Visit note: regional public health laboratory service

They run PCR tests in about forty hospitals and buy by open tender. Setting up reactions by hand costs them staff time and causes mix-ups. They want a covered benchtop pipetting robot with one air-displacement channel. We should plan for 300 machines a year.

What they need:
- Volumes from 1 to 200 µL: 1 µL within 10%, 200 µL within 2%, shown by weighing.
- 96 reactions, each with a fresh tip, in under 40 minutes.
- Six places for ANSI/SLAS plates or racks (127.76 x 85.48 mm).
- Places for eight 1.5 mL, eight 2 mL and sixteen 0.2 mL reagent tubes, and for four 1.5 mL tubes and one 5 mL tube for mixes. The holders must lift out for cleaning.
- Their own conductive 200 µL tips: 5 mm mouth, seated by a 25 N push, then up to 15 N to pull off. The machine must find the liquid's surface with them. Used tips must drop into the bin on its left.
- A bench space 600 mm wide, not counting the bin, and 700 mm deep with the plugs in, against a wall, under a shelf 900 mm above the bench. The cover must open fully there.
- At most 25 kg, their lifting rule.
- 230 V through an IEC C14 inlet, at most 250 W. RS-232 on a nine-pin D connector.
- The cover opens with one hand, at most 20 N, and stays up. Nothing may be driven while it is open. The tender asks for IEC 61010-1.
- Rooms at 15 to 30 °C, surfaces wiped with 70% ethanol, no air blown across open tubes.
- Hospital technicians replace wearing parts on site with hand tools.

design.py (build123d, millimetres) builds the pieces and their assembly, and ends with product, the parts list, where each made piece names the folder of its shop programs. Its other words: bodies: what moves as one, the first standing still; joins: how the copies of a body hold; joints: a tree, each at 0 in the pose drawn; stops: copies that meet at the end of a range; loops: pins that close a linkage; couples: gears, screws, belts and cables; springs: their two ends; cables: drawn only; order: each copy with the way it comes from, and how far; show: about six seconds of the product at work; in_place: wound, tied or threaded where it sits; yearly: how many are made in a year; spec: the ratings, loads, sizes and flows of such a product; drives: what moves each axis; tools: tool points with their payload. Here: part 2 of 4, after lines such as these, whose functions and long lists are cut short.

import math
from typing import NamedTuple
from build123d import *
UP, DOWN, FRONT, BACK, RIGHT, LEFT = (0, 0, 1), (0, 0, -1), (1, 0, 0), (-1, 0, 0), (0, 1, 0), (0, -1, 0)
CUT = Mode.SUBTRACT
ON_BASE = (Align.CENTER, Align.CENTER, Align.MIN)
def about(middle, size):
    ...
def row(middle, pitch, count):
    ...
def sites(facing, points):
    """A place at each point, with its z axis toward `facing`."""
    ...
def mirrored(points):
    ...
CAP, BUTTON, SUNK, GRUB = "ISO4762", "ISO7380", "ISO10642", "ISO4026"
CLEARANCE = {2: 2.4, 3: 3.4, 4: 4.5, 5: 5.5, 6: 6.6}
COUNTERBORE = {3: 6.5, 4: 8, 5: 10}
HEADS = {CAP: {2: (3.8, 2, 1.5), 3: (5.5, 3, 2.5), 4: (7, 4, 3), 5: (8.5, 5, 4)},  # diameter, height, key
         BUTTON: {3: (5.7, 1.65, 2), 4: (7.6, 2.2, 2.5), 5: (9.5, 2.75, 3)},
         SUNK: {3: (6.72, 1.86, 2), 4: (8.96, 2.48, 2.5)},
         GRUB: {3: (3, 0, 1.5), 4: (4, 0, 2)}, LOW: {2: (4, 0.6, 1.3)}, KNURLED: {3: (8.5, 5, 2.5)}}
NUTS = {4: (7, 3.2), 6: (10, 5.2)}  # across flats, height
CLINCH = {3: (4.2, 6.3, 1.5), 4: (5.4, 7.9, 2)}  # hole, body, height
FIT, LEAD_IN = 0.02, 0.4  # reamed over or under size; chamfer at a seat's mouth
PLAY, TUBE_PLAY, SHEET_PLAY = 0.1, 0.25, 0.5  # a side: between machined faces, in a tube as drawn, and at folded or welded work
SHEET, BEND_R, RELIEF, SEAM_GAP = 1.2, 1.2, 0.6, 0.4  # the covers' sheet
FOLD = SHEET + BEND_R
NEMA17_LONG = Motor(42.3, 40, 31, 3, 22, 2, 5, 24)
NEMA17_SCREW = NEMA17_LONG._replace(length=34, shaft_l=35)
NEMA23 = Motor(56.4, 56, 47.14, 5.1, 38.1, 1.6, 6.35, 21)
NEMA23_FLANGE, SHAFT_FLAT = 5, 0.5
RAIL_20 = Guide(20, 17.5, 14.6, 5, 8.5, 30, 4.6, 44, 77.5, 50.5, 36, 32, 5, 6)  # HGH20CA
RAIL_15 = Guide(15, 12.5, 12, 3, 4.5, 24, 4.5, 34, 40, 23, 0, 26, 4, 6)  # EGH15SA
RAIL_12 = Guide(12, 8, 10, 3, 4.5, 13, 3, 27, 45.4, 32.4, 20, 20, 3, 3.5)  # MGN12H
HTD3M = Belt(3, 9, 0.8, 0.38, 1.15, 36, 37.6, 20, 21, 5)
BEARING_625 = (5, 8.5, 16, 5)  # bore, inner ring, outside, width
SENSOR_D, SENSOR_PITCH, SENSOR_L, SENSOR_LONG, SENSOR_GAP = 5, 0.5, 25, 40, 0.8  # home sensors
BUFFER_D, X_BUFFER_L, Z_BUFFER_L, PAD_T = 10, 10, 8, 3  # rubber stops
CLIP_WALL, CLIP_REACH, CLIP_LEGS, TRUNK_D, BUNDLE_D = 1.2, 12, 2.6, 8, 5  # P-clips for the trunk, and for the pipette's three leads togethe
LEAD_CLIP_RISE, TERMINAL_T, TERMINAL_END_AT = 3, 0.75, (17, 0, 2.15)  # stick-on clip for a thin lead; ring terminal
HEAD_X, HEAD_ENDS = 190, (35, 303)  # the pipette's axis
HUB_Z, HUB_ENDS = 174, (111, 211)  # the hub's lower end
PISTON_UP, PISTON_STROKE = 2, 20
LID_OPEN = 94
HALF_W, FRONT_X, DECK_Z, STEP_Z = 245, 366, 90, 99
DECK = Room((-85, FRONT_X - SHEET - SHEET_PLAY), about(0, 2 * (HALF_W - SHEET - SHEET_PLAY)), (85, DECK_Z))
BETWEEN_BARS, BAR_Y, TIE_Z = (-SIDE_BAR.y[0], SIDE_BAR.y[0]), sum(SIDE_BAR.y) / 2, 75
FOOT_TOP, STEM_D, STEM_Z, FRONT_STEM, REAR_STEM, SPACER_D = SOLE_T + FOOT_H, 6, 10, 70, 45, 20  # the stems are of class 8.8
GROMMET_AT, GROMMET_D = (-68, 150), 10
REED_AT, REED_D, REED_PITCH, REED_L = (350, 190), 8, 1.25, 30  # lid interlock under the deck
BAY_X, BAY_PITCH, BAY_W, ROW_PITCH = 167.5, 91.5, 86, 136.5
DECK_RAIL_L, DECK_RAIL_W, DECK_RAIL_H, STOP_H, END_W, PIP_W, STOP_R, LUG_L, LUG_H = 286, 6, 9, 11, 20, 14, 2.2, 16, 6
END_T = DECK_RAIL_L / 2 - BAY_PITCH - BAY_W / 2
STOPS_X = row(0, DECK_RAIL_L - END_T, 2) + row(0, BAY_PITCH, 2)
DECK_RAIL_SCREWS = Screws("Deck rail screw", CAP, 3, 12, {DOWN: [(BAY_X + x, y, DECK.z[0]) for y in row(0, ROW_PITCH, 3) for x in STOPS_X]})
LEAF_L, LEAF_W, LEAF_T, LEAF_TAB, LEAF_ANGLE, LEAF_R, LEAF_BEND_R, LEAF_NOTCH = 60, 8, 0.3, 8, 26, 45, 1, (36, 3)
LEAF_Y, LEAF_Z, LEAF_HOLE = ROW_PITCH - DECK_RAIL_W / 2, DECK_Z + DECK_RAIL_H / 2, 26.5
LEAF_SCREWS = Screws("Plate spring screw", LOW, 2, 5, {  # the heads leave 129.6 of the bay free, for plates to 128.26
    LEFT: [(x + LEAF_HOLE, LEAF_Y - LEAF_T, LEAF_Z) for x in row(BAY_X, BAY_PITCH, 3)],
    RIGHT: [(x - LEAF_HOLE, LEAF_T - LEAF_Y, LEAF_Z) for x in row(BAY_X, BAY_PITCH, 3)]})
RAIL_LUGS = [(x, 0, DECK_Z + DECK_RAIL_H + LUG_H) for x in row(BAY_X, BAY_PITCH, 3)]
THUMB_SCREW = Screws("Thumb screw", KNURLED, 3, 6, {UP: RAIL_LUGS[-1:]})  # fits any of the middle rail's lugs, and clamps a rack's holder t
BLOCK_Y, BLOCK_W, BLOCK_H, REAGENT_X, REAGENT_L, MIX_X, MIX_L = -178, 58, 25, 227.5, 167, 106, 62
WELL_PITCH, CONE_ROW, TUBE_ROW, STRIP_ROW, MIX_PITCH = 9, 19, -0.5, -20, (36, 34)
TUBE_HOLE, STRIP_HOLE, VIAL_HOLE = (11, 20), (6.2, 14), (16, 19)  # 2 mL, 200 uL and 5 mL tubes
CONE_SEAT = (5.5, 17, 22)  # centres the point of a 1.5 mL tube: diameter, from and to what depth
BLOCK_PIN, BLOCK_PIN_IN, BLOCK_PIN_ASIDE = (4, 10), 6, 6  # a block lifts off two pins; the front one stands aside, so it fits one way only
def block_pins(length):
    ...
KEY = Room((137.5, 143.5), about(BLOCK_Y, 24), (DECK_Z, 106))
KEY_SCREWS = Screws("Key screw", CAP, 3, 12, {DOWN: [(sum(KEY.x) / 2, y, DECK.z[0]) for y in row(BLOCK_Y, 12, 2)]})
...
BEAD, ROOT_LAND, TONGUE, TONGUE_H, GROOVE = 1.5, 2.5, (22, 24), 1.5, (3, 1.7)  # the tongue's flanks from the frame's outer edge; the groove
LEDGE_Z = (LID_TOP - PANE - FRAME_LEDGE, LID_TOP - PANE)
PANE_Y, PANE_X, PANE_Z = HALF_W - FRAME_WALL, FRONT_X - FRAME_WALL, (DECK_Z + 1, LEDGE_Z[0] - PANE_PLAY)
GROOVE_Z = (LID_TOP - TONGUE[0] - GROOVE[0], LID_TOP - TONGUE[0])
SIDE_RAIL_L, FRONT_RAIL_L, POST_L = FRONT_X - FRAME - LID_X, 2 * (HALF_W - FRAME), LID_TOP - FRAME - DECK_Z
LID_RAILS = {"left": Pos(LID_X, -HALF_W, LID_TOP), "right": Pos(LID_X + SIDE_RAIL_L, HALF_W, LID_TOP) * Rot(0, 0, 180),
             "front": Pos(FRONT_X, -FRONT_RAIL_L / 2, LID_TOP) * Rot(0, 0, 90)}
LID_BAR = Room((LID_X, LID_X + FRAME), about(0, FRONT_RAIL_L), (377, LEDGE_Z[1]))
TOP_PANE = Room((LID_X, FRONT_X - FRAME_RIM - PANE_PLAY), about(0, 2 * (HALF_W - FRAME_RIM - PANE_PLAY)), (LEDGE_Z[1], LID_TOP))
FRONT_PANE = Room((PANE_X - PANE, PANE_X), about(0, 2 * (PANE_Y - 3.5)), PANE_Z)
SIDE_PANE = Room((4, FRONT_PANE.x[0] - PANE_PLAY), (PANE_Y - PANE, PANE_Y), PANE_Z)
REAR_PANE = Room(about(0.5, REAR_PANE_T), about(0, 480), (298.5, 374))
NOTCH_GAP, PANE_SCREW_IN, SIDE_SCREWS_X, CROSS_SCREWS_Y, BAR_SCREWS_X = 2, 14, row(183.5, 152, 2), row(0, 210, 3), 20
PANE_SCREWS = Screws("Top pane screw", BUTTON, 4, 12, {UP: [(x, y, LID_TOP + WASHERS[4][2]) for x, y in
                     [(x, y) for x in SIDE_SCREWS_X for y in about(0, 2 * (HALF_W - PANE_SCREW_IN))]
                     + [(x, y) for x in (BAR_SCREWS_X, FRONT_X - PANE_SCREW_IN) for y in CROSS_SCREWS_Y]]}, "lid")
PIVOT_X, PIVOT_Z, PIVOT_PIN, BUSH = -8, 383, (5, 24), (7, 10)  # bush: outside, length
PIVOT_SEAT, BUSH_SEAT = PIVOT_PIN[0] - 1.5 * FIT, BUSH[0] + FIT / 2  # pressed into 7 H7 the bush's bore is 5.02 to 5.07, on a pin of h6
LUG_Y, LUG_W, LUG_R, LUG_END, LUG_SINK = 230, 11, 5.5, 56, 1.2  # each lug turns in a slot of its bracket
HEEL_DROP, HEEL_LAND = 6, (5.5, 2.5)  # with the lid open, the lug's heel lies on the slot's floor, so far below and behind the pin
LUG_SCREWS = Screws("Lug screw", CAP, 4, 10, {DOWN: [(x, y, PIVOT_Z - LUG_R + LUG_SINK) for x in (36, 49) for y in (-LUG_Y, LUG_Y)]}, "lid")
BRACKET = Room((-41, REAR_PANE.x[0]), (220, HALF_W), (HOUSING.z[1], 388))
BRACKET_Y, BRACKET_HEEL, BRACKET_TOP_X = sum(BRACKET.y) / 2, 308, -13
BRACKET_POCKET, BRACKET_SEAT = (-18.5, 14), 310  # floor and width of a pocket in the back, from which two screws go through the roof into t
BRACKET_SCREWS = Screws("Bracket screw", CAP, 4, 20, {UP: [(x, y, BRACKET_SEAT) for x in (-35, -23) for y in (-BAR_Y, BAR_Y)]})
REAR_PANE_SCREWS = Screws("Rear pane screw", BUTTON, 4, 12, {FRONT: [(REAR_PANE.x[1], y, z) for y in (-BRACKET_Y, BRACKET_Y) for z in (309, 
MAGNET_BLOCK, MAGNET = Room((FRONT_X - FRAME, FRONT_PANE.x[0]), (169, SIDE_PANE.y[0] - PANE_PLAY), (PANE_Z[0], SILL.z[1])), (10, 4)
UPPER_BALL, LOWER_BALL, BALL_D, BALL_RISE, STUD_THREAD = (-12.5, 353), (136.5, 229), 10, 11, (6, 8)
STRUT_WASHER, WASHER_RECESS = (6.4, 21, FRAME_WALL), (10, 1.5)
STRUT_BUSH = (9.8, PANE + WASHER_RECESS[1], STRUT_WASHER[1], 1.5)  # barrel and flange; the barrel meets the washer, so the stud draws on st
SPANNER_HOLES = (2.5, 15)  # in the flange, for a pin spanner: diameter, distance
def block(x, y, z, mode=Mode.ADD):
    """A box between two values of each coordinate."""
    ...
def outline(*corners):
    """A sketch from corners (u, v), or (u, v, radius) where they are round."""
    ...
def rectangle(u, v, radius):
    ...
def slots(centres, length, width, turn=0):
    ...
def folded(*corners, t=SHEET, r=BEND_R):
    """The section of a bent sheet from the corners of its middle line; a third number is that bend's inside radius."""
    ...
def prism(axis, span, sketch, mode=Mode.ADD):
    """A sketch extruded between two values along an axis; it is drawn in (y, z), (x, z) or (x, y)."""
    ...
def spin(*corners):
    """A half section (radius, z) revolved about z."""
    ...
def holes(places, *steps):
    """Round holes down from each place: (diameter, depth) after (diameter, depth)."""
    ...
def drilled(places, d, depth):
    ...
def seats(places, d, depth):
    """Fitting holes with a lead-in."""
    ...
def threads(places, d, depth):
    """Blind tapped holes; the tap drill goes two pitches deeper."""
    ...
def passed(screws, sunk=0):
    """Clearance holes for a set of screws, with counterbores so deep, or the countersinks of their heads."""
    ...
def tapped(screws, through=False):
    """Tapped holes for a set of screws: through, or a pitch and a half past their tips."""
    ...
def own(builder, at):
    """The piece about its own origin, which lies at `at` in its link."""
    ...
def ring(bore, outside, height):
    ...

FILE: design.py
# ================================================================ deck
def deck_rail(at, lugs):
    """A bar with a cross head at each end and two pips, which part the bays."""
    with BuildPart() as rail:
        with BuildSketch() as plan:
            Rectangle(DECK_RAIL_L, DECK_RAIL_W)
            with Locations(*[(x, 0) for x in STOPS_X[:2]]):
                Rectangle(END_T, END_W)
            with Locations(*[(x, 0) for x in STOPS_X[2:]]):
                Rectangle(BAY_PITCH - BAY_W, PIP_W)
            fillet([v for v in plan.vertices() if abs(abs(v.Y) - DECK_RAIL_W / 2) < 0.01], STOP_R)
        extrude(amount=DECK_RAIL_H + LUG_H)
        block(about(0, DECK_RAIL_L), about(0, END_W), (STOP_H, DECK_RAIL_H + LUG_H), CUT)
        for x in row(0, BAY_PITCH, 3):
            block(about(x, BAY_W), about(0, END_W), (DECK_RAIL_H, STOP_H), CUT)
            if lugs:
                block(about(x, LUG_L), about(0, DECK_RAIL_W), (DECK_RAIL_H, DECK_RAIL_H + LUG_H))
    with BuildPart() as tapped_rail:
        add(at * rail.part)
        tapped(DECK_RAIL_SCREWS, through=True)
        tapped(LEAF_SCREWS, through=True)
        if lugs:
            threads(sites(UP, RAIL_LUGS), THUMB_SCREW.d, THUMB_SCREW.length + 1.5)
    return own(tapped_rail, at)


def make_outer_rail():
    return deck_rail(Pos(BAY_X, ROW_PITCH, DECK_Z), lugs=False)


def make_middle_rail():
    return deck_rail(Pos(BAY_X, 0, DECK_Z), lugs=True)


def make_plate_spring():
    """A bow that presses a plate against the middle rail; one tab is screwed, the other slides."""
    foot = LEAF_L / 2 - LEAF_TAB
    apex = foot * math.tan(math.radians(LEAF_ANGLE))
    with BuildPart() as leaf:
        prism("Z", about(0, LEAF_W), folded((-LEAF_L / 2, -LEAF_T / 2), (-foot, -LEAF_T / 2), (0, -LEAF_T / 2 - apex, LEAF_R),
                                            (foot, -LEAF_T / 2), (LEAF_L / 2, -LEAF_T / 2), t=LEAF_T, r=LEAF_BEND_R))
        with BuildSketch(Plane.XZ):
            with Locations((0, -LEAF_W / 2)):
                Rectangle(LEAF_NOTCH[0], 2 * LEAF_NOTCH[1])
            with Locations((LEAF_HOLE, 0)):
                Circle(CLEARANCE[2] / 2)
        extrude(amount=apex, mode=CUT)
    return leaf.part


def tube_block(length):
    with BuildPart() as body:
        Box(length, BLOCK_W, BLOCK_H, align=ON_BASE)
        seats(sites(DOWN, [(*at, 0) for at in block_pins(length)]), BLOCK_PIN[0] + 2 * PLAY, BLOCK_PIN[1] - DECK.size[2] + 1)
    return body.part


def cone_wells(places):
    """Wells for 1.5 mL tubes, which hold them at the wall and at the point."""
    d, (seat, start, end) = TUBE_HOLE[0], CONE_SEAT
    holes(places, (d + 2 * LEAD_IN, 0), (d, LEAD_IN), (d, start), (seat, start), (seat, end))


def make_reagent_block():
    with BuildPart() as body:
        add(tube_block(REAGENT_L))
        cone_wells([Pos(x, CONE_ROW, BLOCK_H) for x in row(0, 2 * WELL_PITCH, 8)])
        seats([Pos(x, TUBE_ROW, BLOCK_H) for x in row(0, 2 * WELL_PITCH, 8)], *TUBE_HOLE)
        seats([Pos(x, STRIP_ROW, BLOCK_H) for x in row(0, WELL_PITCH, 16)], *STRIP_HOLE)
    return body.part


def make_mix_block():
    with BuildPart() as body:
        add(tube_block(MIX_L))
        cone_wells([Pos(x, y, BLOCK_H) for x in row(0, MIX_PITCH[0], 2) for y in row(0, MIX_PITCH[1], 2)])
        seats([Pos(0, 0, BLOCK_H)], *VIAL_HOLE)
    return body.part


def make_block_key():
    with BuildPart() as key:
        block(*KEY)
        tapped(KEY_SCREWS)
    return own(key, KEY.at)


def chute_section(play):
    return rectangle(about(0, CHUTE_W + 2 * play), about(0, CHUTE_W + 2 * play), CHUTE_R + play)


def make_chute_panel():
    with BuildPart() as opening:
        prism("Y", (0, CHUTE_L), chute_section(2 * PLAY))
    with BuildPart() as panel:
        prism("Y", PANEL.y, outline((PANEL.x[0], DECK_Z), (PANEL.x[1], DECK_Z), (PANEL.x[1], PANEL.z[1], PANEL_R), (PANEL.x[0], PANEL.z[1])))
        add(CHUTE * opening.part, mode=CUT)
        tapped(PANEL_SCREWS)
    return own(panel, PANEL.at)


def make_chute():
    """A square tube, cut level where the tips fall in."""
    with BuildPart() as tube:
        prism("Y", (0, CHUTE_L), chute_section(0))
        prism("Y", (0, CHUTE_L), chute_section(-CHUTE_WALL), CUT)
    with BuildPart() as chute:
        add(CHUTE * tube.part)
        split(bisect_by=Plane.XY.offset(PANEL.z[1]), keep=Keep.BOTTOM)
        passed(TOWER_SCREWS)
    return own(chute, CHUTE)


def make_ejector_tower():
    """The hub runs into the slot from the right; as it rises, the plate strips the tip."""
    inside, cheeks = about(CHUTE_X, TOWER_W - 2 * TOWER_WALL), about(CHUTE_X, CHUTE_W - 2 * (CHUTE_WALL + TUBE_PLAY))
    (left, right), (low, top), mouth = about(CHUTE_X, TOWER_W), TOWER.z, TOWER.y[1]
    with BuildPart() as tower:
        prism("Y", TOWER.y, outline((TOWER.x[0], PANEL.z[1]), (TOWER.x[1], PANEL.z[1]), (TOWER.x[1], TOWER_SHOULDER, 2), (right, TOWER_SHOULDER, TOWER_R),
                                    (right, top), (left, top), (left, TOWER_SHOULDER, TOWER_R), (TOWER.x[0], TOWER_SHOULDER, 2)))
        block(cheeks, (CHEEK_Y, mouth), (low, PANEL.z[1]))
        prism("Y", TOWER.y, rectangle(inside, (TOWER_WINDOW_Z, TOWER_PLATE[0]), TOWER_R), CUT)
        block(inside, (TOWER.y[0] + TOWER_WALL, mouth), (low, TOWER_PLATE[0] - TOWER_R), CUT)
        block(inside, TOWER.y, (TOWER_PLATE[1], top), CUT)
        flare = (EJECTOR_MOUTH - EJECTOR_SLOT) / 2
        prism("Z", TOWER_PLATE, slots([(CHUTE_X, mouth)], 2 * (mouth - EJECTOR_Y) + EJECTOR_SLOT, EJECTOR_SLOT, 90), CUT)
        prism("Z", (TOWER_WINDOW_Z, top), outline(*[(x, mouth) for x in about(CHUTE_X, EJECTOR_MOUTH)], *[(x, mouth - flare) for x in about(CHUTE_X, -EJECTOR_SLOT)]), CUT)
        tapped(TOWER_SCREWS, through=True)
    return own(tower, TOWER.at)


# ================================================================ housing
def make_housing():
    (rear, front), (low, top), mid, edge = HOUSING.x, HOUSING.z, HALF_W - SHEET / 2, FOLD + RELIEF
    roof = top - SHEET / 2
    with BuildPart() as housing:  # open reliefs at the upper corners
        prism("X", (rear + edge, front - edge), folded((-mid, low), (-mid, roof), (mid, roof), (mid, low)))
        prism("Y", about(0, 2 * (HALF_W - edge)),
              folded((rear + SHEET / 2, top - REAR_FLANGE), (rear + SHEET / 2, roof), (front - SHEET / 2, roof), (front - SHEET / 2, OPENING_Z)))
        for x, inward, foot, bottom, strip in ((front, -1, low, OPENING_Z, FRONT_STRIP), (rear, 1, REAR_STRIP_Z, top - REAR_FLANGE, REAR_FLANGE)):
            block((x, x + inward * SHEET), about(0, 2 * (HALF_W - SEAM_GAP)), (bottom, top - edge))
            for side in (-1, 1):
                prism("Z", (foot, bottom - SEAM_GAP),
                      folded((x + inward * edge, side * mid), (x + inward * SHEET / 2, side * mid), (x + inward * SHEET / 2, side * (HALF_W - strip))))
                block((x + inward * (SHEET + SEAM_GAP), x + inward * edge), (side * HALF_W, side * (HALF_W - SHEET)), (bottom + SHEET, top - edge))
        for side in (-1, 1):
            block((rear + SEAM_GAP, rear + edge), (side * HALF_W, side * (HALF_W - SHEET)), (low, REAR_STRIP_Z - SHEET))
        prism("Y", HOUSING.y, slots([(x, VENT_Z) for x in row(VENT_X, VENT_PITCH, VENTS)], *VENT, 90), CUT)
        for screws in (HOUSING_SCREWS, ROOF_SCREWS, BRACKET_SCREWS):
            passed(screws)
        drilled(REAR_SCREWS.places, CLINCH[4][0], REAR_SCREWS.length)
        drilled(sites(BACK, [HOUSING_STUD_AT]), 4, SHEET)
        drilled(sites(BACK, [LAMP_AT]), LAMP_D + 2 * PLAY, SHEET)
    return own(housing, HOUSING.at)


def make_chassis():
    (rear, front), (low, top), half, edge = CHASSIS.x, CHASSIS.z, CHASSIS.y[1], FOLD + RELIEF
    floor, lip, wall = STEP_Z + SHEET / 2, STEP_Z + CHASSIS_LIP, (rear, WALL_X)
    with BuildPart() as chassis:
        prism("Y", about(0, 2 * (half - edge)), folded((front - edge, floor), (rear + SHEET / 2, floor), (rear + SHEET / 2, top)))
        block(wall, CHASSIS.y, (STEP_Z + edge, top))
        prism("X", (rear + edge, front - edge), folded((SHEET / 2 - half, lip), (SHEET / 2 - half, floor), (half - SHEET / 2, floor), (half - SHEET / 2, lip)))
        prism("Y", about(0, CHASSIS_FLANGE), folded((front - edge, floor), (front - SHEET / 2, floor), (front - SHEET / 2, low)))
        prism("X", wall, slots([(y, REAR_VENT_Z) for y in row(REAR_VENT_Y, VENT_PITCH, REAR_VENTS)], *VENT, 90), CUT)
        prism("X", wall, rectangle(about(INLET_AT[1], INLET_CUT[0]), about(INLET_AT[2], INLET_CUT[1]), 2), CUT)
        prism("X", wall, rectangle(about(SERIAL_AT[1], SERIAL_CUT[0]), about(SERIAL_AT[2], SERIAL_CUT[1]), 3), CUT)
        prism("X", wall, rectangle(HATCH_Y, HATCH_Z, 5), CUT)
        drilled(SERVICE_SCREWS.places, CLINCH[4][0], SERVICE_SCREWS.length)
        drilled(sites(FRONT, [(WALL_X, y, SERIAL_AT[2]) for y in row(SERIAL_AT[1], SERIAL_HOLES, 2)]), 3.2, SHEET)
        drilled(INLET_SCREWS.places, CLINCH[3][0], INLET_SCREWS.length)
        drilled(CONTROLLER_SCREWS.places, CLINCH[3][0], BOARD_RISE + BOARD_T)
        drilled(sites(DOWN, [EARTH_AT, BOND_AT, *GUARD_STUDS]) + sites(BACK, [LOOP_STUD_AT]), 4, SHEET)
        for screws in (REAR_SCREWS, CHASSIS_SCREWS, SUPPLY_SCREWS):
            passed(screws)
    return own(chassis, CHASSIS.at)


def make_service_cover():
    with BuildPart() as cover:
        prism("X", SERVICE_COVER.x, rectangle(SERVICE_COVER.y, SERVICE_COVER.z, 3))
        passed(SERVICE_SCREWS)
    return own(cover, SERVICE_COVER.at)


def make_mains_guard():
    """A hood against the rear wall; its left side stands over the supply's terminals, and its right side on a foot."""
    (rear, front), (left, right), (low, top), half, edge = *GUARD, SHEET / 2, FOLD + RELIEF
    (notch_x, notch_w, notch_top), hem, side = GUARD_NOTCH, low + 2, (left, left + SHEET)
    with BuildPart() as guard:
        prism("X", (rear, front - edge), folded((left + half, hem), (left + half, top - half), (right - half, top - half), (right - half, low + half), (right + GUARD_FOOT, low + half)))
        prism("Y", (left + edge, right - edge), folded((front - edge, top - half), (front - half, top - half), (front - half, hem)))
        block((front - SHEET, front), GUARD.y, (hem, top - edge))
        block((SUPPLY_AT[0] - SUPPLY_SIZE[0] / 2 - 1, front - edge), side, (low, GUARD_SILL), CUT)
        prism("Y", side, slots([(notch_x, GUARD_SILL)], 2 * (notch_top - GUARD_SILL), notch_w, 90), CUT)
        drilled([Pos(x, y, low + SHEET) for x, y, _ in GUARD_STUDS], CLEARANCE[4] + SHEET_PLAY, SHEET)
    return own(guard, GUARD.at)


def bare_board(size, mounts):
    with BuildPart() as board:
        with BuildSketch():
            RectangleRounded(*size, BOARD_R)
            with Locations(*mounts):
                Circle(BOARD_HOLE / 2, mode=CUT)
        extrude(amount=BOARD_T)
    return board.part


def make_controller_board():
    with BuildPart() as board:
        add(bare_board(CONTROLLER_SIZE, [(x - CONTROLLER_AT[0], y - CONTROLLER_AT[1]) for x, y in CONTROLLER_POSTS]))
        drilled([Pos(x, POWER_PINS_Y, BOARD_T) for x in row(POWER_AT[0], POWER_PITCH, 2)], POWER_HOLE, BOARD_T)
    return board.part


def make_level_board():
    return bare_board(LEVEL_SIZE, [(x, 0) for x in row(0, LEVEL_HOLES, 2)])


# ================================================================ X axis
def make_upright():
    with BuildPart() as upright:
        block(*UPRIGHT)
        chamfer(upright.edges().filter_by(Axis.Y).group_by(Axis.Z)[-1].sort_by(Axis.X)[-1], 2)
        passed(BEAM_SCREWS)
        drilled(sites(LEFT, BEAM_PINS[:1]), BEAM_PIN[0] + FIT, UPRIGHT.size[1])
        prism("Y", UPRIGHT.y, slots([(BEAM_X, BEAM_PINS[1][2])], BEAM_PIN[0] + 2, BEAM_PIN[0] + 2 * FIT, 90), CUT)  # the second pin only clocks the beam
        drilled(sites(LEFT, [X_STOP_AT]), 4, UPRIGHT.size[1])
        for screws in (UPRIGHT_SCREWS, HOUSING_SCREWS, ROOF_SCREWS, BRACKET_SCREWS):
            tapped(screws)
    return own(upright, UPRIGHT.at)


def make_x_beam():
    thick = BEAM.size[0]
    with BuildPart() as beam:
        block(*BEAM)
        seats(sites(BACK, [(BEAM.x[0], X_SPAN / 2, X_BELT_Z)]), NEMA23.pilot + PLAY, thick)
        prism("X", BEAM.x, slots([(X_IDLER_Y, X_BELT_Z), (X_LOCK_Y, X_BELT_Z)], CLEARANCE[5] + TAKE_UP, CLEARANCE[5]), CUT)
        tapped(X_RAIL_SCREWS, through=True)
        seats(X_RAIL_PINS, X_RAIL_PIN[0] - FIT, thick)
        tapped(X_MOTOR_SCREWS, through=True)
        drilled(sites(FRONT, [X_SENSOR_AT]), SENSOR_D, SENSOR_L)
        tapped(BEAM_SCREWS)
        seats(sites(LEFT, mirrored(BEAM_PINS)) + sites(RIGHT, BEAM_PINS), BEAM_PIN[0] - FIT, BEAM_PIN[1] / 2 + 2)
    return own(beam, BEAM.at)


def make_x_idler():
    """A flanged wheel on two 625 bearings; the belt's teeth run on it."""
    tread, flange, seat, half = HTD3M.r - HTD3M.land - HTD3M.tooth, HTD3M.flange / 2, (BEARING_625[2] - FIT / 2) / 2, X_IDLER_W / 2
    side = [(seat - 1, X_IDLER_RIB / 2), (seat, X_IDLER_RIB / 2), (seat, half - LEAD_IN), (seat + LEAD_IN, half), (flange, half), (flange, half - 1), (tread, half - 1)]
    with BuildPart() as idler:
        spin(*side, *[(r, -z) for r, z in side[::-1]])
    return idler.part


def make_tension_plate():
    with BuildPart() as plate:
        block(*TENSIONER)
        tapped(X_AXLE, through=True)
        tapped(X_LOCK, through=True)
    return own(plate, TENSIONER.at)


def tube_plug(x, way, aside=0):
    """A spigot that fills the arm's tube between two values of x; its free end, toward `way`, has a lead-in."""
    with BuildPart() as plug:
        prism("X", x, rectangle([y + aside for y in PLUG_Y], PLUG_Z, 2))
        chamfer(plug.faces().sort_by(Axis((0, 0, 0), way))[-1].edges(), 2 * LEAD_IN)
    return plug.part

def make_carriage_plate():
    (back, nose), (port_y, port_z), (pad_t, pad_l, pad_h) = CARRIAGE.x, BELT_PORT, CARRIAGE_PAD
    edge = X_RAIL_Z + RAIL_20.block_w / 2
    with BuildPart() as plate:
        block((back, 0), CARRIAGE.y, CARRIAGE.z)
        add(tube_plug((0, nose), FRONT, TUBE_PLAY))
        for y in CARRIAGE_PADS:
            block((back - pad_t, back), about(y, pad_l), (edge, edge + pad_h))
        prism("X", CARRIAGE.x, rectangle(port_y, (port_z, CARRIAGE.z[1] + 6), 5.2), CUT)
        passed(CARRIAGE_SCREWS, CARRIAGE_SINK + nose)
        passed(BELT_BLOCK_SCREWS, -BELT_BLOCK_SCREWS.places[0].position.X)
        holes(sites(FRONT, [(nose, *Y_SENSOR_AT[1:])]), (SENSOR_D + 1.5, 0), (SENSOR_D + 1.5, 21), (SENSOR_D, 21), (SENSOR_D, nose - back))
        seats([place * Pos(0, 0, -TUBE_WALL) for place in ROOT_PINS], ROOT_PIN[0] - FIT, ROOT_PIN[1] - TUBE_WALL + 1.5)
        tapped(ROOT_SCREWS)
        tapped(SHELF_SCREWS)
    return own(plate, CARRIAGE.at)


def make_belt_block():
    with BuildPart() as piece:
        block(*BELT_BLOCK)
        tapped(BELT_BLOCK_SCREWS)
        tapped(X_JAW_SCREWS, through=True)
    return own(piece, BELT_BLOCK.at)


# ================================================================ arm
def make_motor_shelf():
    with BuildPart() as shelf:
        prism("Z", SHELF.z, rectangle(SHELF.x, SHELF.y, 3))
        seats([Pos(Y_MOTOR_X, TUBE_Y, SHELF.z[1])], NEMA17_LONG.pilot + PLAY, SHELF.size[2])
        passed(Y_MOTOR_SCREWS)
        passed(SHELF_SCREWS)
        drilled(sites(DOWN, [SHELF_POST_AT]), CLIP_SCREWS.d, SHELF.size[2])
    return own(shelf, SHELF.at)


def make_arm_tube():
    with BuildPart() as tube:
        prism("X", TUBE.x, rectangle(TUBE.y, TUBE.z, TUBE_R))
        block(TUBE.x, (TUBE_WALL, TUBE_FAR), (TUBE.z[0] + TUBE_WALL, TUBE_ROOF), CUT)
        prism("Y", (0, TUBE_WALL), rectangle(SLOT_X, about(Y_RAIL_Z, SLOT_H), SLOT_R), CUT)
        prism("Z", (TUBE_ROOF, TUBE.z[1]), slots([(Y_IDLER_X, TUBE_Y)], CLEARANCE[4] + TAKE_UP, CLEARANCE[4]), CUT)
        drilled(sites(RIGHT, [(TUBE_PORT[0], TUBE.y[1], TUBE_PORT[1])]), TUBE_PORT[2], TUBE.size[1])
        prism("Y", (TUBE_FAR, TUBE.y[1]), rectangle(*JAW_WINDOW, SLOT_R), CUT)
        seats(ROOT_PINS, ROOT_PIN[0] + FIT, TUBE_WALL)
        drilled(sites(DOWN, [(HEAD_X + CRATE_X + x, CRATE_Y, TUBE.z[0]) for x in (0, CRATE_PITCH)]), CRATE_SCREW, TUBE_WALL)
        drilled(sites(DOWN, [(Y_IDLER_X, TUBE_Y, TUBE.z[0])]), COUNTERBORE[Y_AXLE.d], TUBE_WALL)  # lets the axle and its driver in
        passed(ROOT_SCREWS)
        passed(CAP_SCREWS)
        tapped(Y_RAIL_SCREWS, through=True)
        tapped(CLIP_SCREWS, through=True)
    return own(tube, TUBE.at)


def make_arm_cap():
    inner, face = ARM_CAP.x
    with BuildPart() as cap:
        prism("X", (TUBE.x[1], face), rectangle(TUBE.y, TUBE.z, TUBE_R))
        add(tube_plug((inner, TUBE.x[1]), BACK))
        prism("X", (face - FLUTE_DEEP, face), slots([(y, sum(TUBE.z) / 2) for y in row(TUBE_Y, FLUTE_PITCH, FLUTES)], *FLUTE, 90), CUT)
        tapped(CAP_SCREWS)
    return own(cap, ARM_CAP.at)


# ================================================================ head
def head_pins(facing, y):
    return sites(facing, [(x, y, z) for x, z in HEAD_PINS])


def make_saddle():
    upstand = Y_CLAMP_X + UPSTAND_L / 2
    with BuildPart() as saddle:
        prism("Y", SADDLE.y, outline((SADDLE.x[0], SADDLE.z[0]), (SADDLE.x[1], SADDLE.z[0]), (SADDLE.x[1], SADDLE_RIB[1]), (upstand, SADDLE_RIB[1], 5.2),
                                     (upstand, SADDLE.z[1]), (SADDLE.x[0], SADDLE.z[1])))
        block(SADDLE.x, (TUBE_FAR - RAIL_15.top, SADDLE.y[1]), (SADDLE.z[0], SADDLE_RIB[0]), CUT)
        block(SADDLE.x, (Y_BELT_BACK, SADDLE.y[1]), (SADDLE_RIB[1], SADDLE.z[1]), CUT)
        seats(head_pins(LEFT, SADDLE.y[0]), HEAD_PIN[0] + FIT, SADDLE.size[1])
        drilled(sites(DOWN, [(CRATE_X, CRATE_Y, SADDLE.z[0])]), CLEARANCE[CRATE_SCREW], CRATE_DEEP)
        passed(SADDLE_SCREWS, SADDLE_SINK)
        drilled(sites(BACK, [(SADDLE.x[0], *Y_SENSOR_AT[1:])]), Y_MAGNET[0] + PLAY, Y_MAGNET[1])
        tapped(PLATE_SCREWS, through=True)
        tapped(Y_JAW_SCREWS, through=True)
    return own(saddle, SADDLE.at)


def make_head_spacer():
    with BuildPart() as spacer:
        prism("Y", SPACER.y, rectangle(SPACER.x, SPACER.z, SLOT_R))
        seats(head_pins(RIGHT, SPACER.y[1]), HEAD_PIN[0] - FIT, SPACER.size[1])
        passed(PLATE_SCREWS)
    return own(spacer, SPACER.at)


def make_head_plate():
    thick, (pocket_w, pocket_l, pocket_deep) = PLATE.size[1], NUT_POCKET
    with BuildPart() as plate:
        block(*PLATE)
        seats(sites(RIGHT, [(Z_BELT_X, PLATE_BACK, Z_MOTOR_Z)]), NEMA17_LONG.pilot + PLAY, thick)
        seats(head_pins(RIGHT, PLATE_BACK), HEAD_PIN[0] + FIT, thick)
        seats(Z_RAIL_PINS, Z_RAIL_PIN[0] - FIT, thick)
        seats(sites(LEFT, [(TRANSIT_X, PLATE_FACE, HUB_Z + TRANSIT_Z)]), TRANSIT_D + 2 * PLAY, thick)
        prism("Y", PLATE.y, slots([(Z_BELT_X, Z_IDLER_Z)], CLEARANCE[4] + TAKE_UP, CLEARANCE[4], 90), CUT)
        prism("Y", (PLATE_BACK - pocket_deep, PLATE_BACK), rectangle(about(Z_BELT_X, pocket_w), about(Z_IDLER_Z, pocket_l), 2.2), CUT)
        passed(PLATE_SCREWS, PLATE_SINK)
        passed(Z_MOTOR_SCREWS, MOTOR_SINK)
        tapped(Z_RAIL_SCREWS, through=True)
        tapped(Z_STOP_SCREWS, through=True)
        drilled(sites(LEFT, [Z_SENSOR_AT]), SENSOR_D, SENSOR_L)
        drilled(sites(RIGHT, LEVEL_POSTS), 3, thick)
        drilled(sites(RIGHT, [PILLAR_AT]), 4, thick)
        for screws in (COVER_SCREWS, BACK_SCREW, TOP_CLIP_SCREW):
            tapped(screws)
    return own(plate, PLATE.at)


def make_head_cover():
    (rear, front), (left, right), (low, top), (window_y, window_z) = *COVER, COVER_WINDOW
    bend, half = SHEET + COVER_R, SHEET / 2
    edge = bend + RELIEF
    with BuildPart() as cover:  # an open relief at the upper corner
        roof = [(right - half, top - half), (right - half, window_z)]
        prism("X", (rear, front - edge), folded((left + half, COVER_SILL), (left + half, top - half), *roof, r=COVER_R))
        prism("X", (front - edge, front - SHEET - SEAM_GAP), folded((left + edge, top - half), *roof, r=COVER_R))
        prism("Z", (COVER_SILL, top - edge), folded((front - edge, left + half), (front - half, left + half), (front - half, left + edge), r=COVER_R))
        prism("X", (front - SHEET, front), outline(
            (left + edge, COVER_SILL), (COVER_SLOPE_Y[0], COVER_SILL), (COVER_SLOPE_Y[1], low, 2), (PLATE_BACK, low, 2), (PLATE_BACK, COVER_STEP, 1),
            (window_y, COVER_STEP, 1), (window_y, window_z, 1), (right, window_z), (right, top, bend), (left + edge, top)))
        prism("Y", (left, left + SHEET), rectangle(about(0, COVER_NOTCH[0]), about(COVER_SILL, 2 * COVER_NOTCH[1]), 2), CUT)
        passed(COVER_SCREWS)
    return own(cover, COVER.at)


def make_head_back():
    (left, right), (low, top) = HEAD_BACK.y, HEAD_BACK.z
    with BuildPart() as back:
        prism("X", HEAD_BACK.x, outline((left, low), (PLATE_BACK, low, 1), (PLATE_BACK, COVER_STEP, 1), (right, COVER_STEP, 1), (right, top, COVER_R), (left, top, COVER_R)))
        passed(BACK_SCREW)
    return own(back, HEAD_BACK.at)


# ================================================================ pipette
def make_pipette_body():
    recess, recess_low, recess_top = BODY_RECESS
    pin_z = PISTON_LOW + PISTON_L + NUT_L - NUT_PIN_DOWN + PISTON_STROKE / 2
    boss, (foot, flare_low, flare_top) = NEMA17_SCREW.pilot / 2, BODY_FOOT
    (lip_x, lip_h), seat, plain = BODY_LIP, BODY.y[1], BODY.size[1] - TRANSIT_THREAD
    with BuildPart() as body:
        block(about(0, foot), (BODY.y[0], BODY_PAD_Y), BODY_Z)
        prism("Y", (BODY_PAD_Y, seat), outline((foot / 2, BODY_Z[0]), (foot / 2, flare_low, 8), (BODY.x[1], flare_top), (BODY.x[1], BODY_Z[1]),
                                               (lip_x, BODY_Z[1]), (lip_x, flare_top), (-foot / 2, flare_low, 8), (-foot / 2, BODY_Z[0])))
        block((lip_x, -RAIL_12.block_w / 2), (seat, seat + lip_h), (flare_top, BODY_Z[1]))
        spin((0, BODY.z[0]), (boss, BODY.z[0]), (boss, BODY.z[1] - LEAD_IN), (boss - LEAD_IN, BODY.z[1]), (0, BODY.z[1]))
        block(BODY.x, (BODY.y[0], BODY.y[0] + recess), (recess_low, recess_top), CUT)
        seats([Pos(0, 0, BODY.z[1])], BODY_BORE + FIT, BODY.z[1] - BODY_BORE_Z)
        drilled([Pos(0, 0, BODY_BORE_Z)], BARREL_THREAD[0], BODY_BORE_Z)
        prism("Y", (BODY.y[0], 0), slots([(0, pin_z)], PISTON_STROKE + NUT_PIN[0], NUT_PIN[0] + PLAY, 90), CUT)
        drilled(sites(FRONT, [(BODY.x[1], *PISTON_SENSOR_AT[1:])]), SENSOR_D, BODY.x[1])
        holes([TRANSIT], (CLEARANCE[TRANSIT_D], 0), (CLEARANCE[TRANSIT_D], plain), (TRANSIT_D, plain), (TRANSIT_D, BODY.size[1]))
        passed(BODY_SCREWS)
        tapped(MOTOR_PLATE_SCREWS)
        tapped(Z_JAW_SCREWS)
    return own(body, BODY.at)


def make_motor_plate():
    with BuildPart() as plate:
        block(*MOTOR_PLATE)
        chamfer(plate.edges().filter_by(Axis.Z), 3)
        seats([Pos(0, 0, MOTOR_PLATE.z[1])], NEMA17_SCREW.pilot + PLAY, MOTOR_PLATE.size[2])
        passed(MOTOR_PLATE_SCREWS)
        passed(PISTON_MOTOR_SCREWS)
        tapped(LEAD_CLIP_SCREW)
    return own(plate, MOTOR_PLATE.at)


def make_belt_bridge():
    """Reaches from the pipette's body past the Z carriage to the belt."""
    with BuildPart() as bridge:
        block(*Z_CLAMP)
        passed(Z_JAW_SCREWS)
    return own(bridge, Z_CLAMP.at)


def make_tip_hub():
    (nose, shank, cone), (collar, collar_low, collar_top), thread = HUB_CONE, HUB_COLLAR, HUB_THREAD / 2
    fine, fine_l, wide = HUB_BORE
    with BuildPart() as hub:
        spin((0, 0), (nose / 2 - LEAD_IN, 0), (nose / 2, LEAD_IN), (shank / 2, cone), (shank / 2, collar_low), (collar / 2, collar_low), (collar / 2, collar_top),
             (thread, collar_top), (thread, HUB_TOP - 0.5), (thread - 0.5, HUB_TOP), (0, HUB_TOP))
        holes(sites(DOWN, [(0, 0, 0)]), (fine, 0), (fine, fine_l), (wide, fine_l), (wide, HUB_TOP))
    return hub.part


def make_hub_contact():
    """A tag on top of the hub's collar, bent up beside the barrel for the level sensor's wire."""
    reach = BARREL_D / 2 + 2 * CONTACT_T
    with BuildPart() as tag:
        Cylinder(HUB_COLLAR[0] / 2, CONTACT_T, align=ON_BASE)
        prism("X", about(0, CONTACT_W), folded((0, CONTACT_T / 2), (reach, CONTACT_T / 2), (reach, CONTACT_H), t=CONTACT_T, r=CONTACT_R))
        drilled([Pos(0, 0, CONTACT_T)], HUB_THREAD + 2 * PLAY, CONTACT_T)
    return tag.part


def make_barrel():
    shoulder, thread_end, top = [z - BARREL_Z[0] for z in BARREL_Z[1:]]
    thread, neck, chamber = BARREL_THREAD[0] / 2, BARREL_NECK / 2, CHAMBER_Z - BARREL_Z[0]
    with BuildPart() as barrel:
        spin((0, 0), (BARREL_D / 2 - 1, 0), (BARREL_D / 2, 1), (BARREL_D / 2, shoulder), (neck - 0.2, shoulder), (neck - 0.2, shoulder + 2), (thread, shoulder + 2),
             (thread, thread_end - thread + neck), (neck, thread_end), (neck, top), (0, top))
        holes([Pos(0, 0, top)], (SEAL_GLAND[0] + 2 * SEAL_LEAD, 0), (SEAL_GLAND[0], SEAL_LEAD_L), SEAL_GLAND,
              (BARREL_BORE + 2 * SEAL_RELIEF, SEAL_GLAND[1]), (BARREL_BORE, SEAL_GLAND[1] + SEAL_RELIEF), (BARREL_BORE, top - chamber))
        holes(sites(DOWN, [(0, 0, 0)]), (HUB_GLAND[0], 0), HUB_GLAND, (HUB_THREAD, HUB_GLAND[1]), (HUB_THREAD, chamber))
    return barrel.part


def make_seal_sleeve():
    """A PTFE lip that an O-ring presses onto the piston; its tapered nose enters the ring, which has a film of silicone grease."""
    (flange, flange_t), deep, bore, lip, (nose_r, blend_r) = SEAL_FLANGE, SEAL_GLAND[1], SEAL_BORE / 2, SEAL_RING[0] / 2, SEAL_LEAD_ROUNDS
    top = deep + flange_t
    with BuildPart() as sleeve:
        spin((bore, 0), (lip - SEAL_LEAD, 0, nose_r), (lip, SEAL_LEAD_L, blend_r), (lip, deep),
             (flange / 2, deep), (flange / 2, top), (bore + LEAD_IN, top), (bore, top - LEAD_IN))
    return sleeve.part


def make_seal_retainer():
    (bore, outside, thick), (pilot, pilot_h) = RETAINER, RETAINER_PILOT
    top = thick + pilot_h
    with BuildPart() as retainer:
        spin((bore / 2, 0), (outside / 2, 0), (outside / 2, thick), (pilot / 2, thick), (pilot / 2, top - LEAD_IN), (pilot / 2 - LEAD_IN, top), (bore / 2, top))
    return retainer.part


def make_piston():
    r, (head, head_l) = (PISTON_D - FIT / 2) / 2, PISTON_HEAD
    head, top = (head + 1.5 * FIT) / 2, PISTON_L + head_l
    with BuildPart() as piston:
        spin((0, 0), (r - LEAD_IN, 0), (r, 1), (r, PISTON_L), (head, PISTON_L), (head, top - LEAD_IN), (head - LEAD_IN, top), (0, top))
    return piston.part


def make_piston_nut():
    guide, neck = (BODY_BORE - 2 * FIT) / 2, NUT_L - NUT_GUIDE
    with BuildPart() as nut:
        spin((0, 0), (NUT_D / 2 - LEAD_IN, 0), (NUT_D / 2, LEAD_IN), (NUT_D / 2, neck), (guide - LEAD_IN, neck), (guide, neck + LEAD_IN),
             (guide, NUT_L - LEAD_IN), (guide - LEAD_IN, NUT_L), (0, NUT_L))
        drilled(sites(DOWN, [(0, 0, 0)]), PISTON_HEAD[0], NUT_L - NUT_THREAD)
        drilled([Pos(0, 0, NUT_L)], NEMA17_SCREW.shaft, NUT_THREAD)
        drilled(sites(LEFT, [(0, -guide, NUT_L - NUT_PIN_DOWN)]), NUT_PIN[0] - FIT, guide)
    return nut.part


def make_piston_spring():
    return ring(SPRING_D - 2 * SPRING_WIRE, SPRING_D, SPRING_Z[1] - SPRING_Z[0])


# ================================================================ lid
def glazing_face(root):
    """The inside of a flange, from its free edge to its root: (depth from the outer face, distance from the frame's outer edge)."""
    floor, tip = FRAME_WALL - BEAD, FRAME_WALL + TONGUE_H
    return [(FRAME_WALL, FRAME), (FRAME_WALL, TONGUE[1]), (tip, TONGUE[1]), (tip, TONGUE[0]), (floor, TONGUE[0]), (floor, root + ROOT_LAND), (FRAME_WALL, root + ROOT_LAND)]


def lid_rail_section():
    """An angle with a rebate for the top pane; the outer top edge is the origin."""
    under, ledge = [z - LID_TOP for z in LEDGE_Z]
    return outline((0, -FRAME), *[(depth, -down) for depth, down in glazing_face(-under)], (FRAME_WALL, under), (FRAME, under), (FRAME, ledge), (FRAME_RIM, ledge), (FRAME_RIM, 0), (0, 0, FRAME_R))


def lid_post_section():
    face = glazing_face(FRAME_WALL + PANE)
    return outline((0, 0, FRAME_R), (0, FRAME), *[(-depth, along) for depth, along in face], (-FRAME_WALL, FRAME_WALL, FRAME_R - FRAME_WALL),
                   *[(-along, depth) for depth, along in face[::-1]], (-FRAME, 0))


def lid_rail(length, at):
    with BuildPart() as rail:
        prism("X", (0, length), lid_rail_section())
        drilled([at.inverse() * place for place in PANE_SCREWS.places + LUG_SCREWS.places], PANE_SCREWS.d, PANE_SCREWS.length + 1)
    return rail.part


def make_left_lid_rail():
    return lid_rail(SIDE_RAIL_L, LID_RAILS["left"])


def make_right_lid_rail():
    return lid_rail(SIDE_RAIL_L, LID_RAILS["right"])


def make_front_lid_rail():
    return lid_rail(FRONT_RAIL_L, LID_RAILS["front"])


def make_lid_post():
    with BuildPart() as post:
        prism("Z", (0, POST_L), lid_post_section())
    return post.part


def make_lid_corner():
    with BuildPart() as corner:
        block((-FRAME, 0), (0, FRAME), (-FRAME, 0))
        fillet([edge for edge in corner.edges() if edge.distance_to((0, 0, 0)) < 0.01], FRAME_R)
        for inset, z in ((FRAME_RIM, (-PANE, 0)), (FRAME_WALL, (-FRAME, LEDGE_Z[0] - LID_TOP))):
            prism("Z", z, outline((-inset, inset, 3.2), (-inset, FRAME), (-FRAME, FRAME), (-FRAME, inset)), CUT)
    return corner.part


def make_lid_bar():
    with BuildPart() as bar:
        block(*LID_BAR)
        tapped(PANE_SCREWS)
    return own(bar, LID_BAR.at)


def make_lid_lug():
    """An eye with a heel, on a tail that is screwed under the side rail; the pin's axis is the origin."""
    cos, sin = math.cos(math.radians(LID_OPEN)), math.sin(math.radians(LID_OPEN))
    tip, root = [(-behind * cos - HEEL_DROP * sin, behind * sin - HEEL_DROP * cos) for behind in HEEL_LAND]
    step, end, ledge = LID_X - PIVOT_X, LUG_END - PIVOT_X, LEDGE_Z[0] - PIVOT_Z
    with BuildPart() as lug:
        prism("Y", about(0, LUG_W), outline(tip, root, (-LUG_R, -LUG_R, LUG_R), (end, -LUG_R), (end, ledge), (step, ledge), (step, tip[1])))
        seats(sites(LEFT, [(0, -LUG_W / 2, 0)]), BUSH_SEAT, LUG_W)
    with BuildPart() as drilled_lug:
        add(Pos(PIVOT_X, LUG_Y, PIVOT_Z) * lug.part)
        passed(LUG_SCREWS, LUG_SINK)
    return own(drilled_lug, Pos(PIVOT_X, LUG_Y, PIVOT_Z))


def make_top_pane():
    (rear, front), (left, right) = TOP_PANE.x, TOP_PANE.y
    with BuildPart() as pane:
        prism("Z", TOP_PANE.z, outline((rear, left), (front, left, 3.2), (front, right, 3.2), (rear, right)))
        drilled(PANE_SCREWS.places, CLEARANCE[5], PANE_SCREWS.length)  # room for the pane to grow
    return own(pane, TOP_PANE.at)


def make_front_pane():
    grooved = (PANE_X - GROOVE[1], PANE_X)
    with BuildPart() as pane:
        block(*FRONT_PANE)
        block(grooved, FRONT_PANE.y, GROOVE_Z, CUT)
        for y in row(0, 2 * HALF_W - sum(TONGUE), 2):
            block(grooved, about(y, GROOVE[0]), PANE_Z, CUT)
    return own(pane, FRONT_PANE.at)


def side_pane(room, notched):
    grooved, stop = [math.copysign(y, room.y[0]) for y in (PANE_Y - GROOVE[1], PANE_Y)], FRONT_X - TONGUE[1]
    with BuildPart() as pane:
        block(*room)
        block(room.x, grooved, GROOVE_Z, CUT)
        block((stop, stop + GROOVE[0]), grooved, PANE_Z, CUT)
        drilled(sites(RIGHT, [(LOWER_BALL[0], room.y[1], LOWER_BALL[1])]), STRUT_BUSH[0] + 2 * PLAY, PANE)
        if notched:
            x, z = PANEL.x[1] + NOTCH_GAP, PANEL.z[1] + NOTCH_GAP
            prism("Y", room.y, outline((0, 0), (x, 0), (x, z, PANEL_R + NOTCH_GAP), (0, z)), CUT)
    return own(pane, room.at)


def make_left_pane():
    return side_pane(SIDE_PANE.mirrored(), notched=True)


def make_right_pane():
    return side_pane(SIDE_PANE, notched=False)


def make_rear_pane():
    with BuildPart() as pane:
        block(*REAR_PANE)
        drilled(REAR_PANE_SCREWS.places, CLEARANCE[5], REAR_PANE_T)
    return own(pane, REAR_PANE.at)


def hinge_bracket(room):
    (heel, face), (low, top), thick = room.x, room.z, room.size[1]
    with BuildPart() as bracket:
        prism("Y", room.y, outline((heel, low), (face, low), (face, top, 5), (BRACKET_TOP_X, top, 2), (heel, BRACKET_HEEL, 5)))
        block(room.x, about(math.copysign(LUG_Y, room.y[0]), LUG_W + 2 * SHEET_PLAY), (PIVOT_Z - HEEL_DROP, top), CUT)
        drilled(sites(RIGHT, [(PIVOT_X, room.y[1], PIVOT_Z)]), PIVOT_SEAT, thick)
        drilled(sites(RIGHT, [(UPPER_BALL[0], room.y[1], UPPER_BALL[1])]), STUD_THREAD[0], thick)
        prism("X", (heel, BRACKET_POCKET[0]), rectangle(about(math.copysign(BAR_Y, room.y[0]), BRACKET_POCKET[1]), (BRACKET_SEAT, top), 3.2), CUT)
        passed(BRACKET_SCREWS)
        tapped(REAR_PANE_SCREWS)
    return own(bracket, room.at)


def make_left_hinge_bracket():
    return hinge_bracket(BRACKET.mirrored())


def make_right_hinge_bracket():
    return hinge_bracket(BRACKET)


def make_magnet_block():
    with BuildPart() as piece:
        block(*MAGNET_BLOCK)
        seats(sites(DOWN, [(*REED_AT, MAGNET_BLOCK.z[0])]), MAGNET[0] + PLAY, MAGNET[1])
    return own(piece, MAGNET_BLOCK.at)

def make_strut_washer():
    with BuildPart() as washer:
        add(ring(*STRUT_WASHER))
        chamfer(washer.edges().filter_by(GeomType.CIRCLE).group_by(Axis.Z)[-1].sort_by(SortBy.RADIUS)[-1], 1)
        drilled([Rot(180, 0, 0)], *WASHER_RECESS)
    return washer.part


def make_strut_bush():
    (barrel, end, flange, flange_t), bore = STRUT_BUSH, STUD_THREAD[0] / 2
    with BuildPart() as bush:
        spin((bore, -flange_t), (flange / 2, -flange_t), (flange / 2, 0), (barrel / 2, 0), (barrel / 2, end - LEAD_IN), (barrel / 2 - LEAD_IN, end), (bore, end))
        drilled([Pos(x, 0, 0) for x in row(0, SPANNER_HOLES[1], 2)], SPANNER_HOLES[0], flange_t)
    return bush.part


# ================================================================ bought parts
def hexagon(flats, z, mode=Mode.ADD):
    with BuildSketch() as sketch:
        RegularPolygon(flats / 2, 6, major_radius=False)
    prism("Z", z, sketch.sketch, mode)


def make_screw(standard, d, length):
    head, height, key = HEADS[standard][d]
    r, tip = d / 2, 0.1 * d
    tops = {CAP: [(r, 0), (head / 2, 0), (head / 2, height - tip), (head / 2 - tip, height), (0, height)],
            BUTTON: [(r, 0), (head / 2, 0), (head / 2, 0.62 * height, 0.55 * height), (0.62 * key, height), (0, height)],
            SUNK: [(r, -height), (head / 2, 0), (0, 0)], GRUB: [(r, 0), (0, 0)]}
    corners = tops.get(standard, tops[CAP])
    top = corners[-1][1]
    with BuildPart() as screw:
        spin((0, -length), (r - tip, -length), (r, tip - length), *corners)
        hexagon(key, (top - max(0.6 * height, 1.3), top), CUT)
    return screw.part


def make_nut(d, flats, height):
    with BuildPart() as nut:
        hexagon(flats, (0, height))
        Hole(d / 2)
    return nut.part


def make_lock_nut():
    flats, height = NUTS[4]
    with BuildPart() as nut:
        hexagon(flats, (0, height))
        spin((0, height), (3.3, height), (3.3, 5, 0.5), (0, 5))
        Hole(2)
    return nut.part


def make_dome_nut():
    flats, height = NUTS[4]
    with BuildPart() as nut:
        hexagon(flats, (0, height))
        spin((0, height), (3.3, height), (3.3, 8, 3.2), (0, 8))
        drilled(sites(DOWN, [(0, 0, 0)]), 4, 4.8)
    return nut.part


def make_pin(d, length):
    with BuildPart() as pin:
        Cylinder(d / 2, length, align=ON_BASE)
        chamfer(pin.edges().filter_by(GeomType.CIRCLE), 0.1 * d)
    return pin.part


def make_pull_dowel(d, length):
    """A dowel with a tapped end, by which it is drawn from a blind hole."""
    with BuildPart() as dowel:
        add(make_pin(d, length))
        drilled([Pos(0, 0, length)], d / 2, length / 2)
    return dowel.part


def make_stem(length):
    with BuildPart() as stem:
        spin((0, 0), (STEM_D / 2, 0), (STEM_D / 2, 0.6 - length), (STEM_D / 2 - 0.6, -length), (0, -length))
    return stem.part


def make_clinch_nut(d):
    shank, body, height = CLINCH[d]
    with BuildPart() as nut:
        spin((d / 2, -0.9), (shank / 2, -0.9), (shank / 2, 0), (body / 2, 0), (body / 2, height), (d / 2, height))
    return nut.part


def make_stud():
    with BuildPart() as stud:
        spin((0, 0), (2, 0), (2, STUD_L - 0.5), (1.5, STUD_L), (0, STUD_L))
    return stud.part


def make_pillar(d, flats, length, stud, deep):
    with BuildPart() as pillar:
        hexagon(flats, (0, length))
        spin((0, 0), (d / 2, 0), (d / 2, -stud), (0, -stud))
        drilled([Pos(0, 0, length)], d, deep)
    return pillar.part


def make_o_ring(bore, cord):
    with BuildPart() as seal:
        Torus((bore + cord) / 2, cord / 2)
    return seal.part


def make_pad():
    with BuildPart() as pad:
        spin((0, 0), (5, 0), (4.2, -PAD_T), (0, -PAD_T))
    return pad.part


def make_x_buffer():
    with BuildPart() as buffer:
        spin((0, -10), (1.6, -10), (2, -9.6), (2, 0), (BUFFER_D / 2, 0), (BUFFER_D / 2, X_BUFFER_L, 1), (0, X_BUFFER_L))
    return buffer.part


def make_magnet(d, height):
    with BuildPart() as magnet:
        Cylinder(d / 2, height, align=ON_BASE)
    return magnet.part


def make_lamp():
    with BuildPart() as lamp:
        spin((0, 0), (1.9, 0), (1.9, 1), (LAMP_D / 2, 1), (LAMP_D / 2, 5.2, 1.4), (0, 5.2))
        for x in row(0, LAMP_LEGS, 2):
            block(about(x, 0.5), about(0, 0.5), (-4, 0))
    return lamp.part


def make_grommet():
    r, thick = GROMMET_D / 2, DECK.size[2]
    with BuildPart() as grommet:
        spin((r - 2, -1.5), (r - 0.5, -1.5), (r + 0.6, 0), (r, 0), (r, thick), (r + 2, thick), (r + 2, thick + 1.5, 1), (r - 2, thick + 1.5))
    return grommet.part


def make_clip(d):
    """A P-clip: the screw's hole is the origin, and the cable runs along x."""
    rise = d / 2 + CLIP_WALL
    with BuildSketch() as band:
        with Locations((-CLIP_REACH, rise)):
            Circle(rise)
        with Locations((-CLIP_REACH, 0)):
            Rectangle(CLIP_REACH + 5, CLIP_LEGS, align=Align.MIN)
        with Locations((-CLIP_REACH, rise)):
            Circle(d / 2, mode=CUT)
    with BuildPart() as clip:
        prism("X", about(0, 10), band.sketch)
        drilled([Pos(0, 0, CLIP_LEGS)], 4.4, CLIP_LEGS)
    return clip.part


def make_lead_clip():
    """A stick-on clip; the lead runs along x."""
    with BuildPart() as clip:
        Box(12, 12, 1, align=ON_BASE)
        block(about(0, 6), about(0, 6), (0, 2 * LEAD_CLIP_RISE))
        drilled(sites(FRONT, [(3, 0, LEAD_CLIP_RISE + PLAY)]), 4, 6)
    return clip.part


def make_ring_terminal():
    end, _, r = TERMINAL_END_AT
    with BuildPart() as terminal:
        Cylinder(4, TERMINAL_T, align=ON_BASE)
        block((0, 7), about(0, 2.8), (0, TERMINAL_T))
        with Locations(*sites(BACK, [TERMINAL_END_AT])):
            Cylinder(r, end - 7, align=ON_BASE)
        drilled([Pos(0, 0, TERMINAL_T)], 4.3, TERMINAL_T)
    return terminal.part


def make_sensor(d, length):
    """A threaded barrel; its sensing face is the origin."""
    with BuildPart() as sensor:
        spin((0, 0), (d / 2 - 0.3, 0), (d / 2, 0.3), (d / 2, length), (0, length))
    return sensor.part


def make_plug(ways, pitch=PLUG_PITCH, width=PLUG_W, height=PLUG_H):
    """A keyed socket with its plug pushed home."""
    length = pitch * (ways - 1) + 4
    with BuildPart() as plug:
        Box(length, width, height - 2, align=ON_BASE)
        Box(length - 1, width - 1, height, align=ON_BASE)
        block(about(0, length - 4), (-width / 2, 0.5 - width / 2), (2, height), CUT)
    return plug.part


def make_supply():
    (width, length, height), end = SUPPLY_SIZE, SUPPLY_SIZE[1] / 2 - TERMINAL_END
    with BuildPart() as supply:
        block(about(0, width), (-length / 2, end), (0, height))
        Box(width, length, 1.5, align=ON_BASE)
        block(about(0, 7 * TERMINAL_PITCH), (end, length / 2), (0, 17))
        for x in row(0, TERMINAL_PITCH, 8):
            block(about(x, 1.5), (end, length / 2), (0, height - 5))
        with Locations(*[(x, end + TERMINAL_END / 2, 17) for x in row(0, TERMINAL_PITCH, 7)]):
            Cylinder(3.3, 2.5, align=ON_BASE)
        block(about(0, 7 * TERMINAL_PITCH + 1.5), (end, length / 2), (height - 5, height - 4))  # the terminals' cover
        prism("Z", (height - 1, height), slots([(x, y) for x in row(0, 10, 8) for y in row(-TERMINAL_END / 2, 60, 2)], 50, 4, 90), CUT)
        drilled(sites(DOWN, [(x, y, 0) for x in row(0, SUPPLY_HOLES[0], 2) for y in row(0, SUPPLY_HOLES[1], 2)]), 3, 4)
    return supply.part


INLET_TABS, INLET_DEEP, TAB, RECEPTACLE_L = {"live": (-4, -14), "neutral": (4, -14), "earth": (0, 12)}, 24, (0.8, 4.8, 8), 19


def make_receptacle():
    with BuildPart() as receptacle:
        prism("Z", (-RECEPTACLE_L, 0), rectangle(about(0, 4), about(0, 7.5), 1))
        block(about(0, TAB[0] - 2 * FIT), about(0, TAB[1]), (-TAB[2], 0), CUT)
        drilled([Pos(0, 0, -TAB[2])], 2.8, RECEPTACLE_L)
    return receptacle.part


def make_inlet():
    with BuildPart() as inlet:
        prism("Z", (0, INLET_T), outline((-15.5, -26, 2), (15.5, -26, 2), (26, 0, 5), (15.5, 26, 2), (-15.5, 26, 2), (-26, 0, 5)))
        prism("Z", (-INLET_DEEP, 0), rectangle(about(0, INLET_CUT[0] - 0.4), about(0, INLET_CUT[1] - 0.4), 2.3))
        prism("Z", (-13.5, INLET_T), outline((-12.3, 21.8), (12.3, 21.8), (12.3, 10.2), (7.3, 5.2), (-7.3, 5.2), (-12.3, 10.2)), CUT)
        with Locations((-7, 15.5, -14), (7, 15.5, -14), (0, 11.5, -14)):
            Box(2, 4, 15.5, align=ON_BASE)
        with Locations(*[(*at, -INLET_DEEP - TAB[2]) for at in INLET_TABS.values()]):
            Box(*TAB, align=ON_BASE)
        prism("Y", about(-14, 12.6), outline((-8.8, INLET_T), (8.8, INLET_T), (8.8, INLET_T + 3), (0, INLET_T + 0.8), (-8.8, INLET_T + 0.8)))  # rocker
        block(about(0, 23), about(0, 7), (INLET_T, INLET_T + 0.5))  # fuse drawer
        holes([Pos(x, 0, INLET_T) for x in row(0, INLET_HOLES, 2)], (HEADS[SUNK][3][0], 0), (3.4, 1.66), (3.4, INLET_T))
    return inlet.part


def make_serial_socket():
    with BuildPart() as socket:
        prism("Z", (-2.5, 0), rectangle(about(0, 31), about(0, 12.5), 1))
        for z in ((0, 6), (-9, -2.5)):
            prism("Z", z, outline((-8.9, -4, 2.4), (8.9, -4, 2.4), (7.5, 4, 2.4), (-7.5, 4, 2.4)))
        drilled([Pos(x, y, 6) for y, ways in ((-1.4, 5), (1.4, 4)) for x in row(0, 2.77, ways)], 1.1, 4)
        drilled([Pos(x, 0, 0) for x in row(0, SERIAL_HOLES, 2)], 3, 2.5)
    return socket.part


def make_motor(motor):
    """End caps and stator; the flange's face is z = 0."""
    mounts = [Pos(x, y, 0) for x in row(0, motor.holes, 2) for y in row(0, motor.holes, 2)]
    with BuildPart() as case:
        block(about(0, motor.side), about(0, motor.side), (-motor.length, 0))
        chamfer(case.edges().filter_by(Axis.Z), 4 if motor.hole == 3 else 2)
        block(about(0, motor.side), about(0, motor.side), (9 - motor.length, -8), CUT)
        prism("Z", (9 - motor.length, -8), rectangle(about(0, motor.side - 0.4), about(0, motor.side - 0.4), 9))
        Cylinder(motor.pilot / 2, motor.pilot_h, align=ON_BASE)
        drilled([Pos(0, 0, motor.pilot_h)], motor.shaft + 2 * PLAY, motor.pilot_h + 7)
        if motor.hole == 3:
            drilled(mounts, motor.hole, 4.5)
        else:
            drilled(mounts, motor.hole, NEMA23_FLANGE)
            for x in about(0, motor.side):
                for y in about(0, motor.side):
                    prism("Z", (-motor.length, -NEMA23_FLANGE), rectangle(about(x, 18), about(y, 18), 4), CUT)
    return case.part


def make_shaft(motor, flat=SHAFT_FLAT):
    r = motor.shaft / 2
    with BuildPart() as shaft:
        spin((0, -6.8), (r, -6.8), (r, motor.shaft_l - 0.3), (r - 0.3, motor.shaft_l), (0, motor.shaft_l))
        if flat:
            block((-r, r), (r - flat, r), (motor.pilot_h + 1, motor.shaft_l), CUT)
    return shaft.part
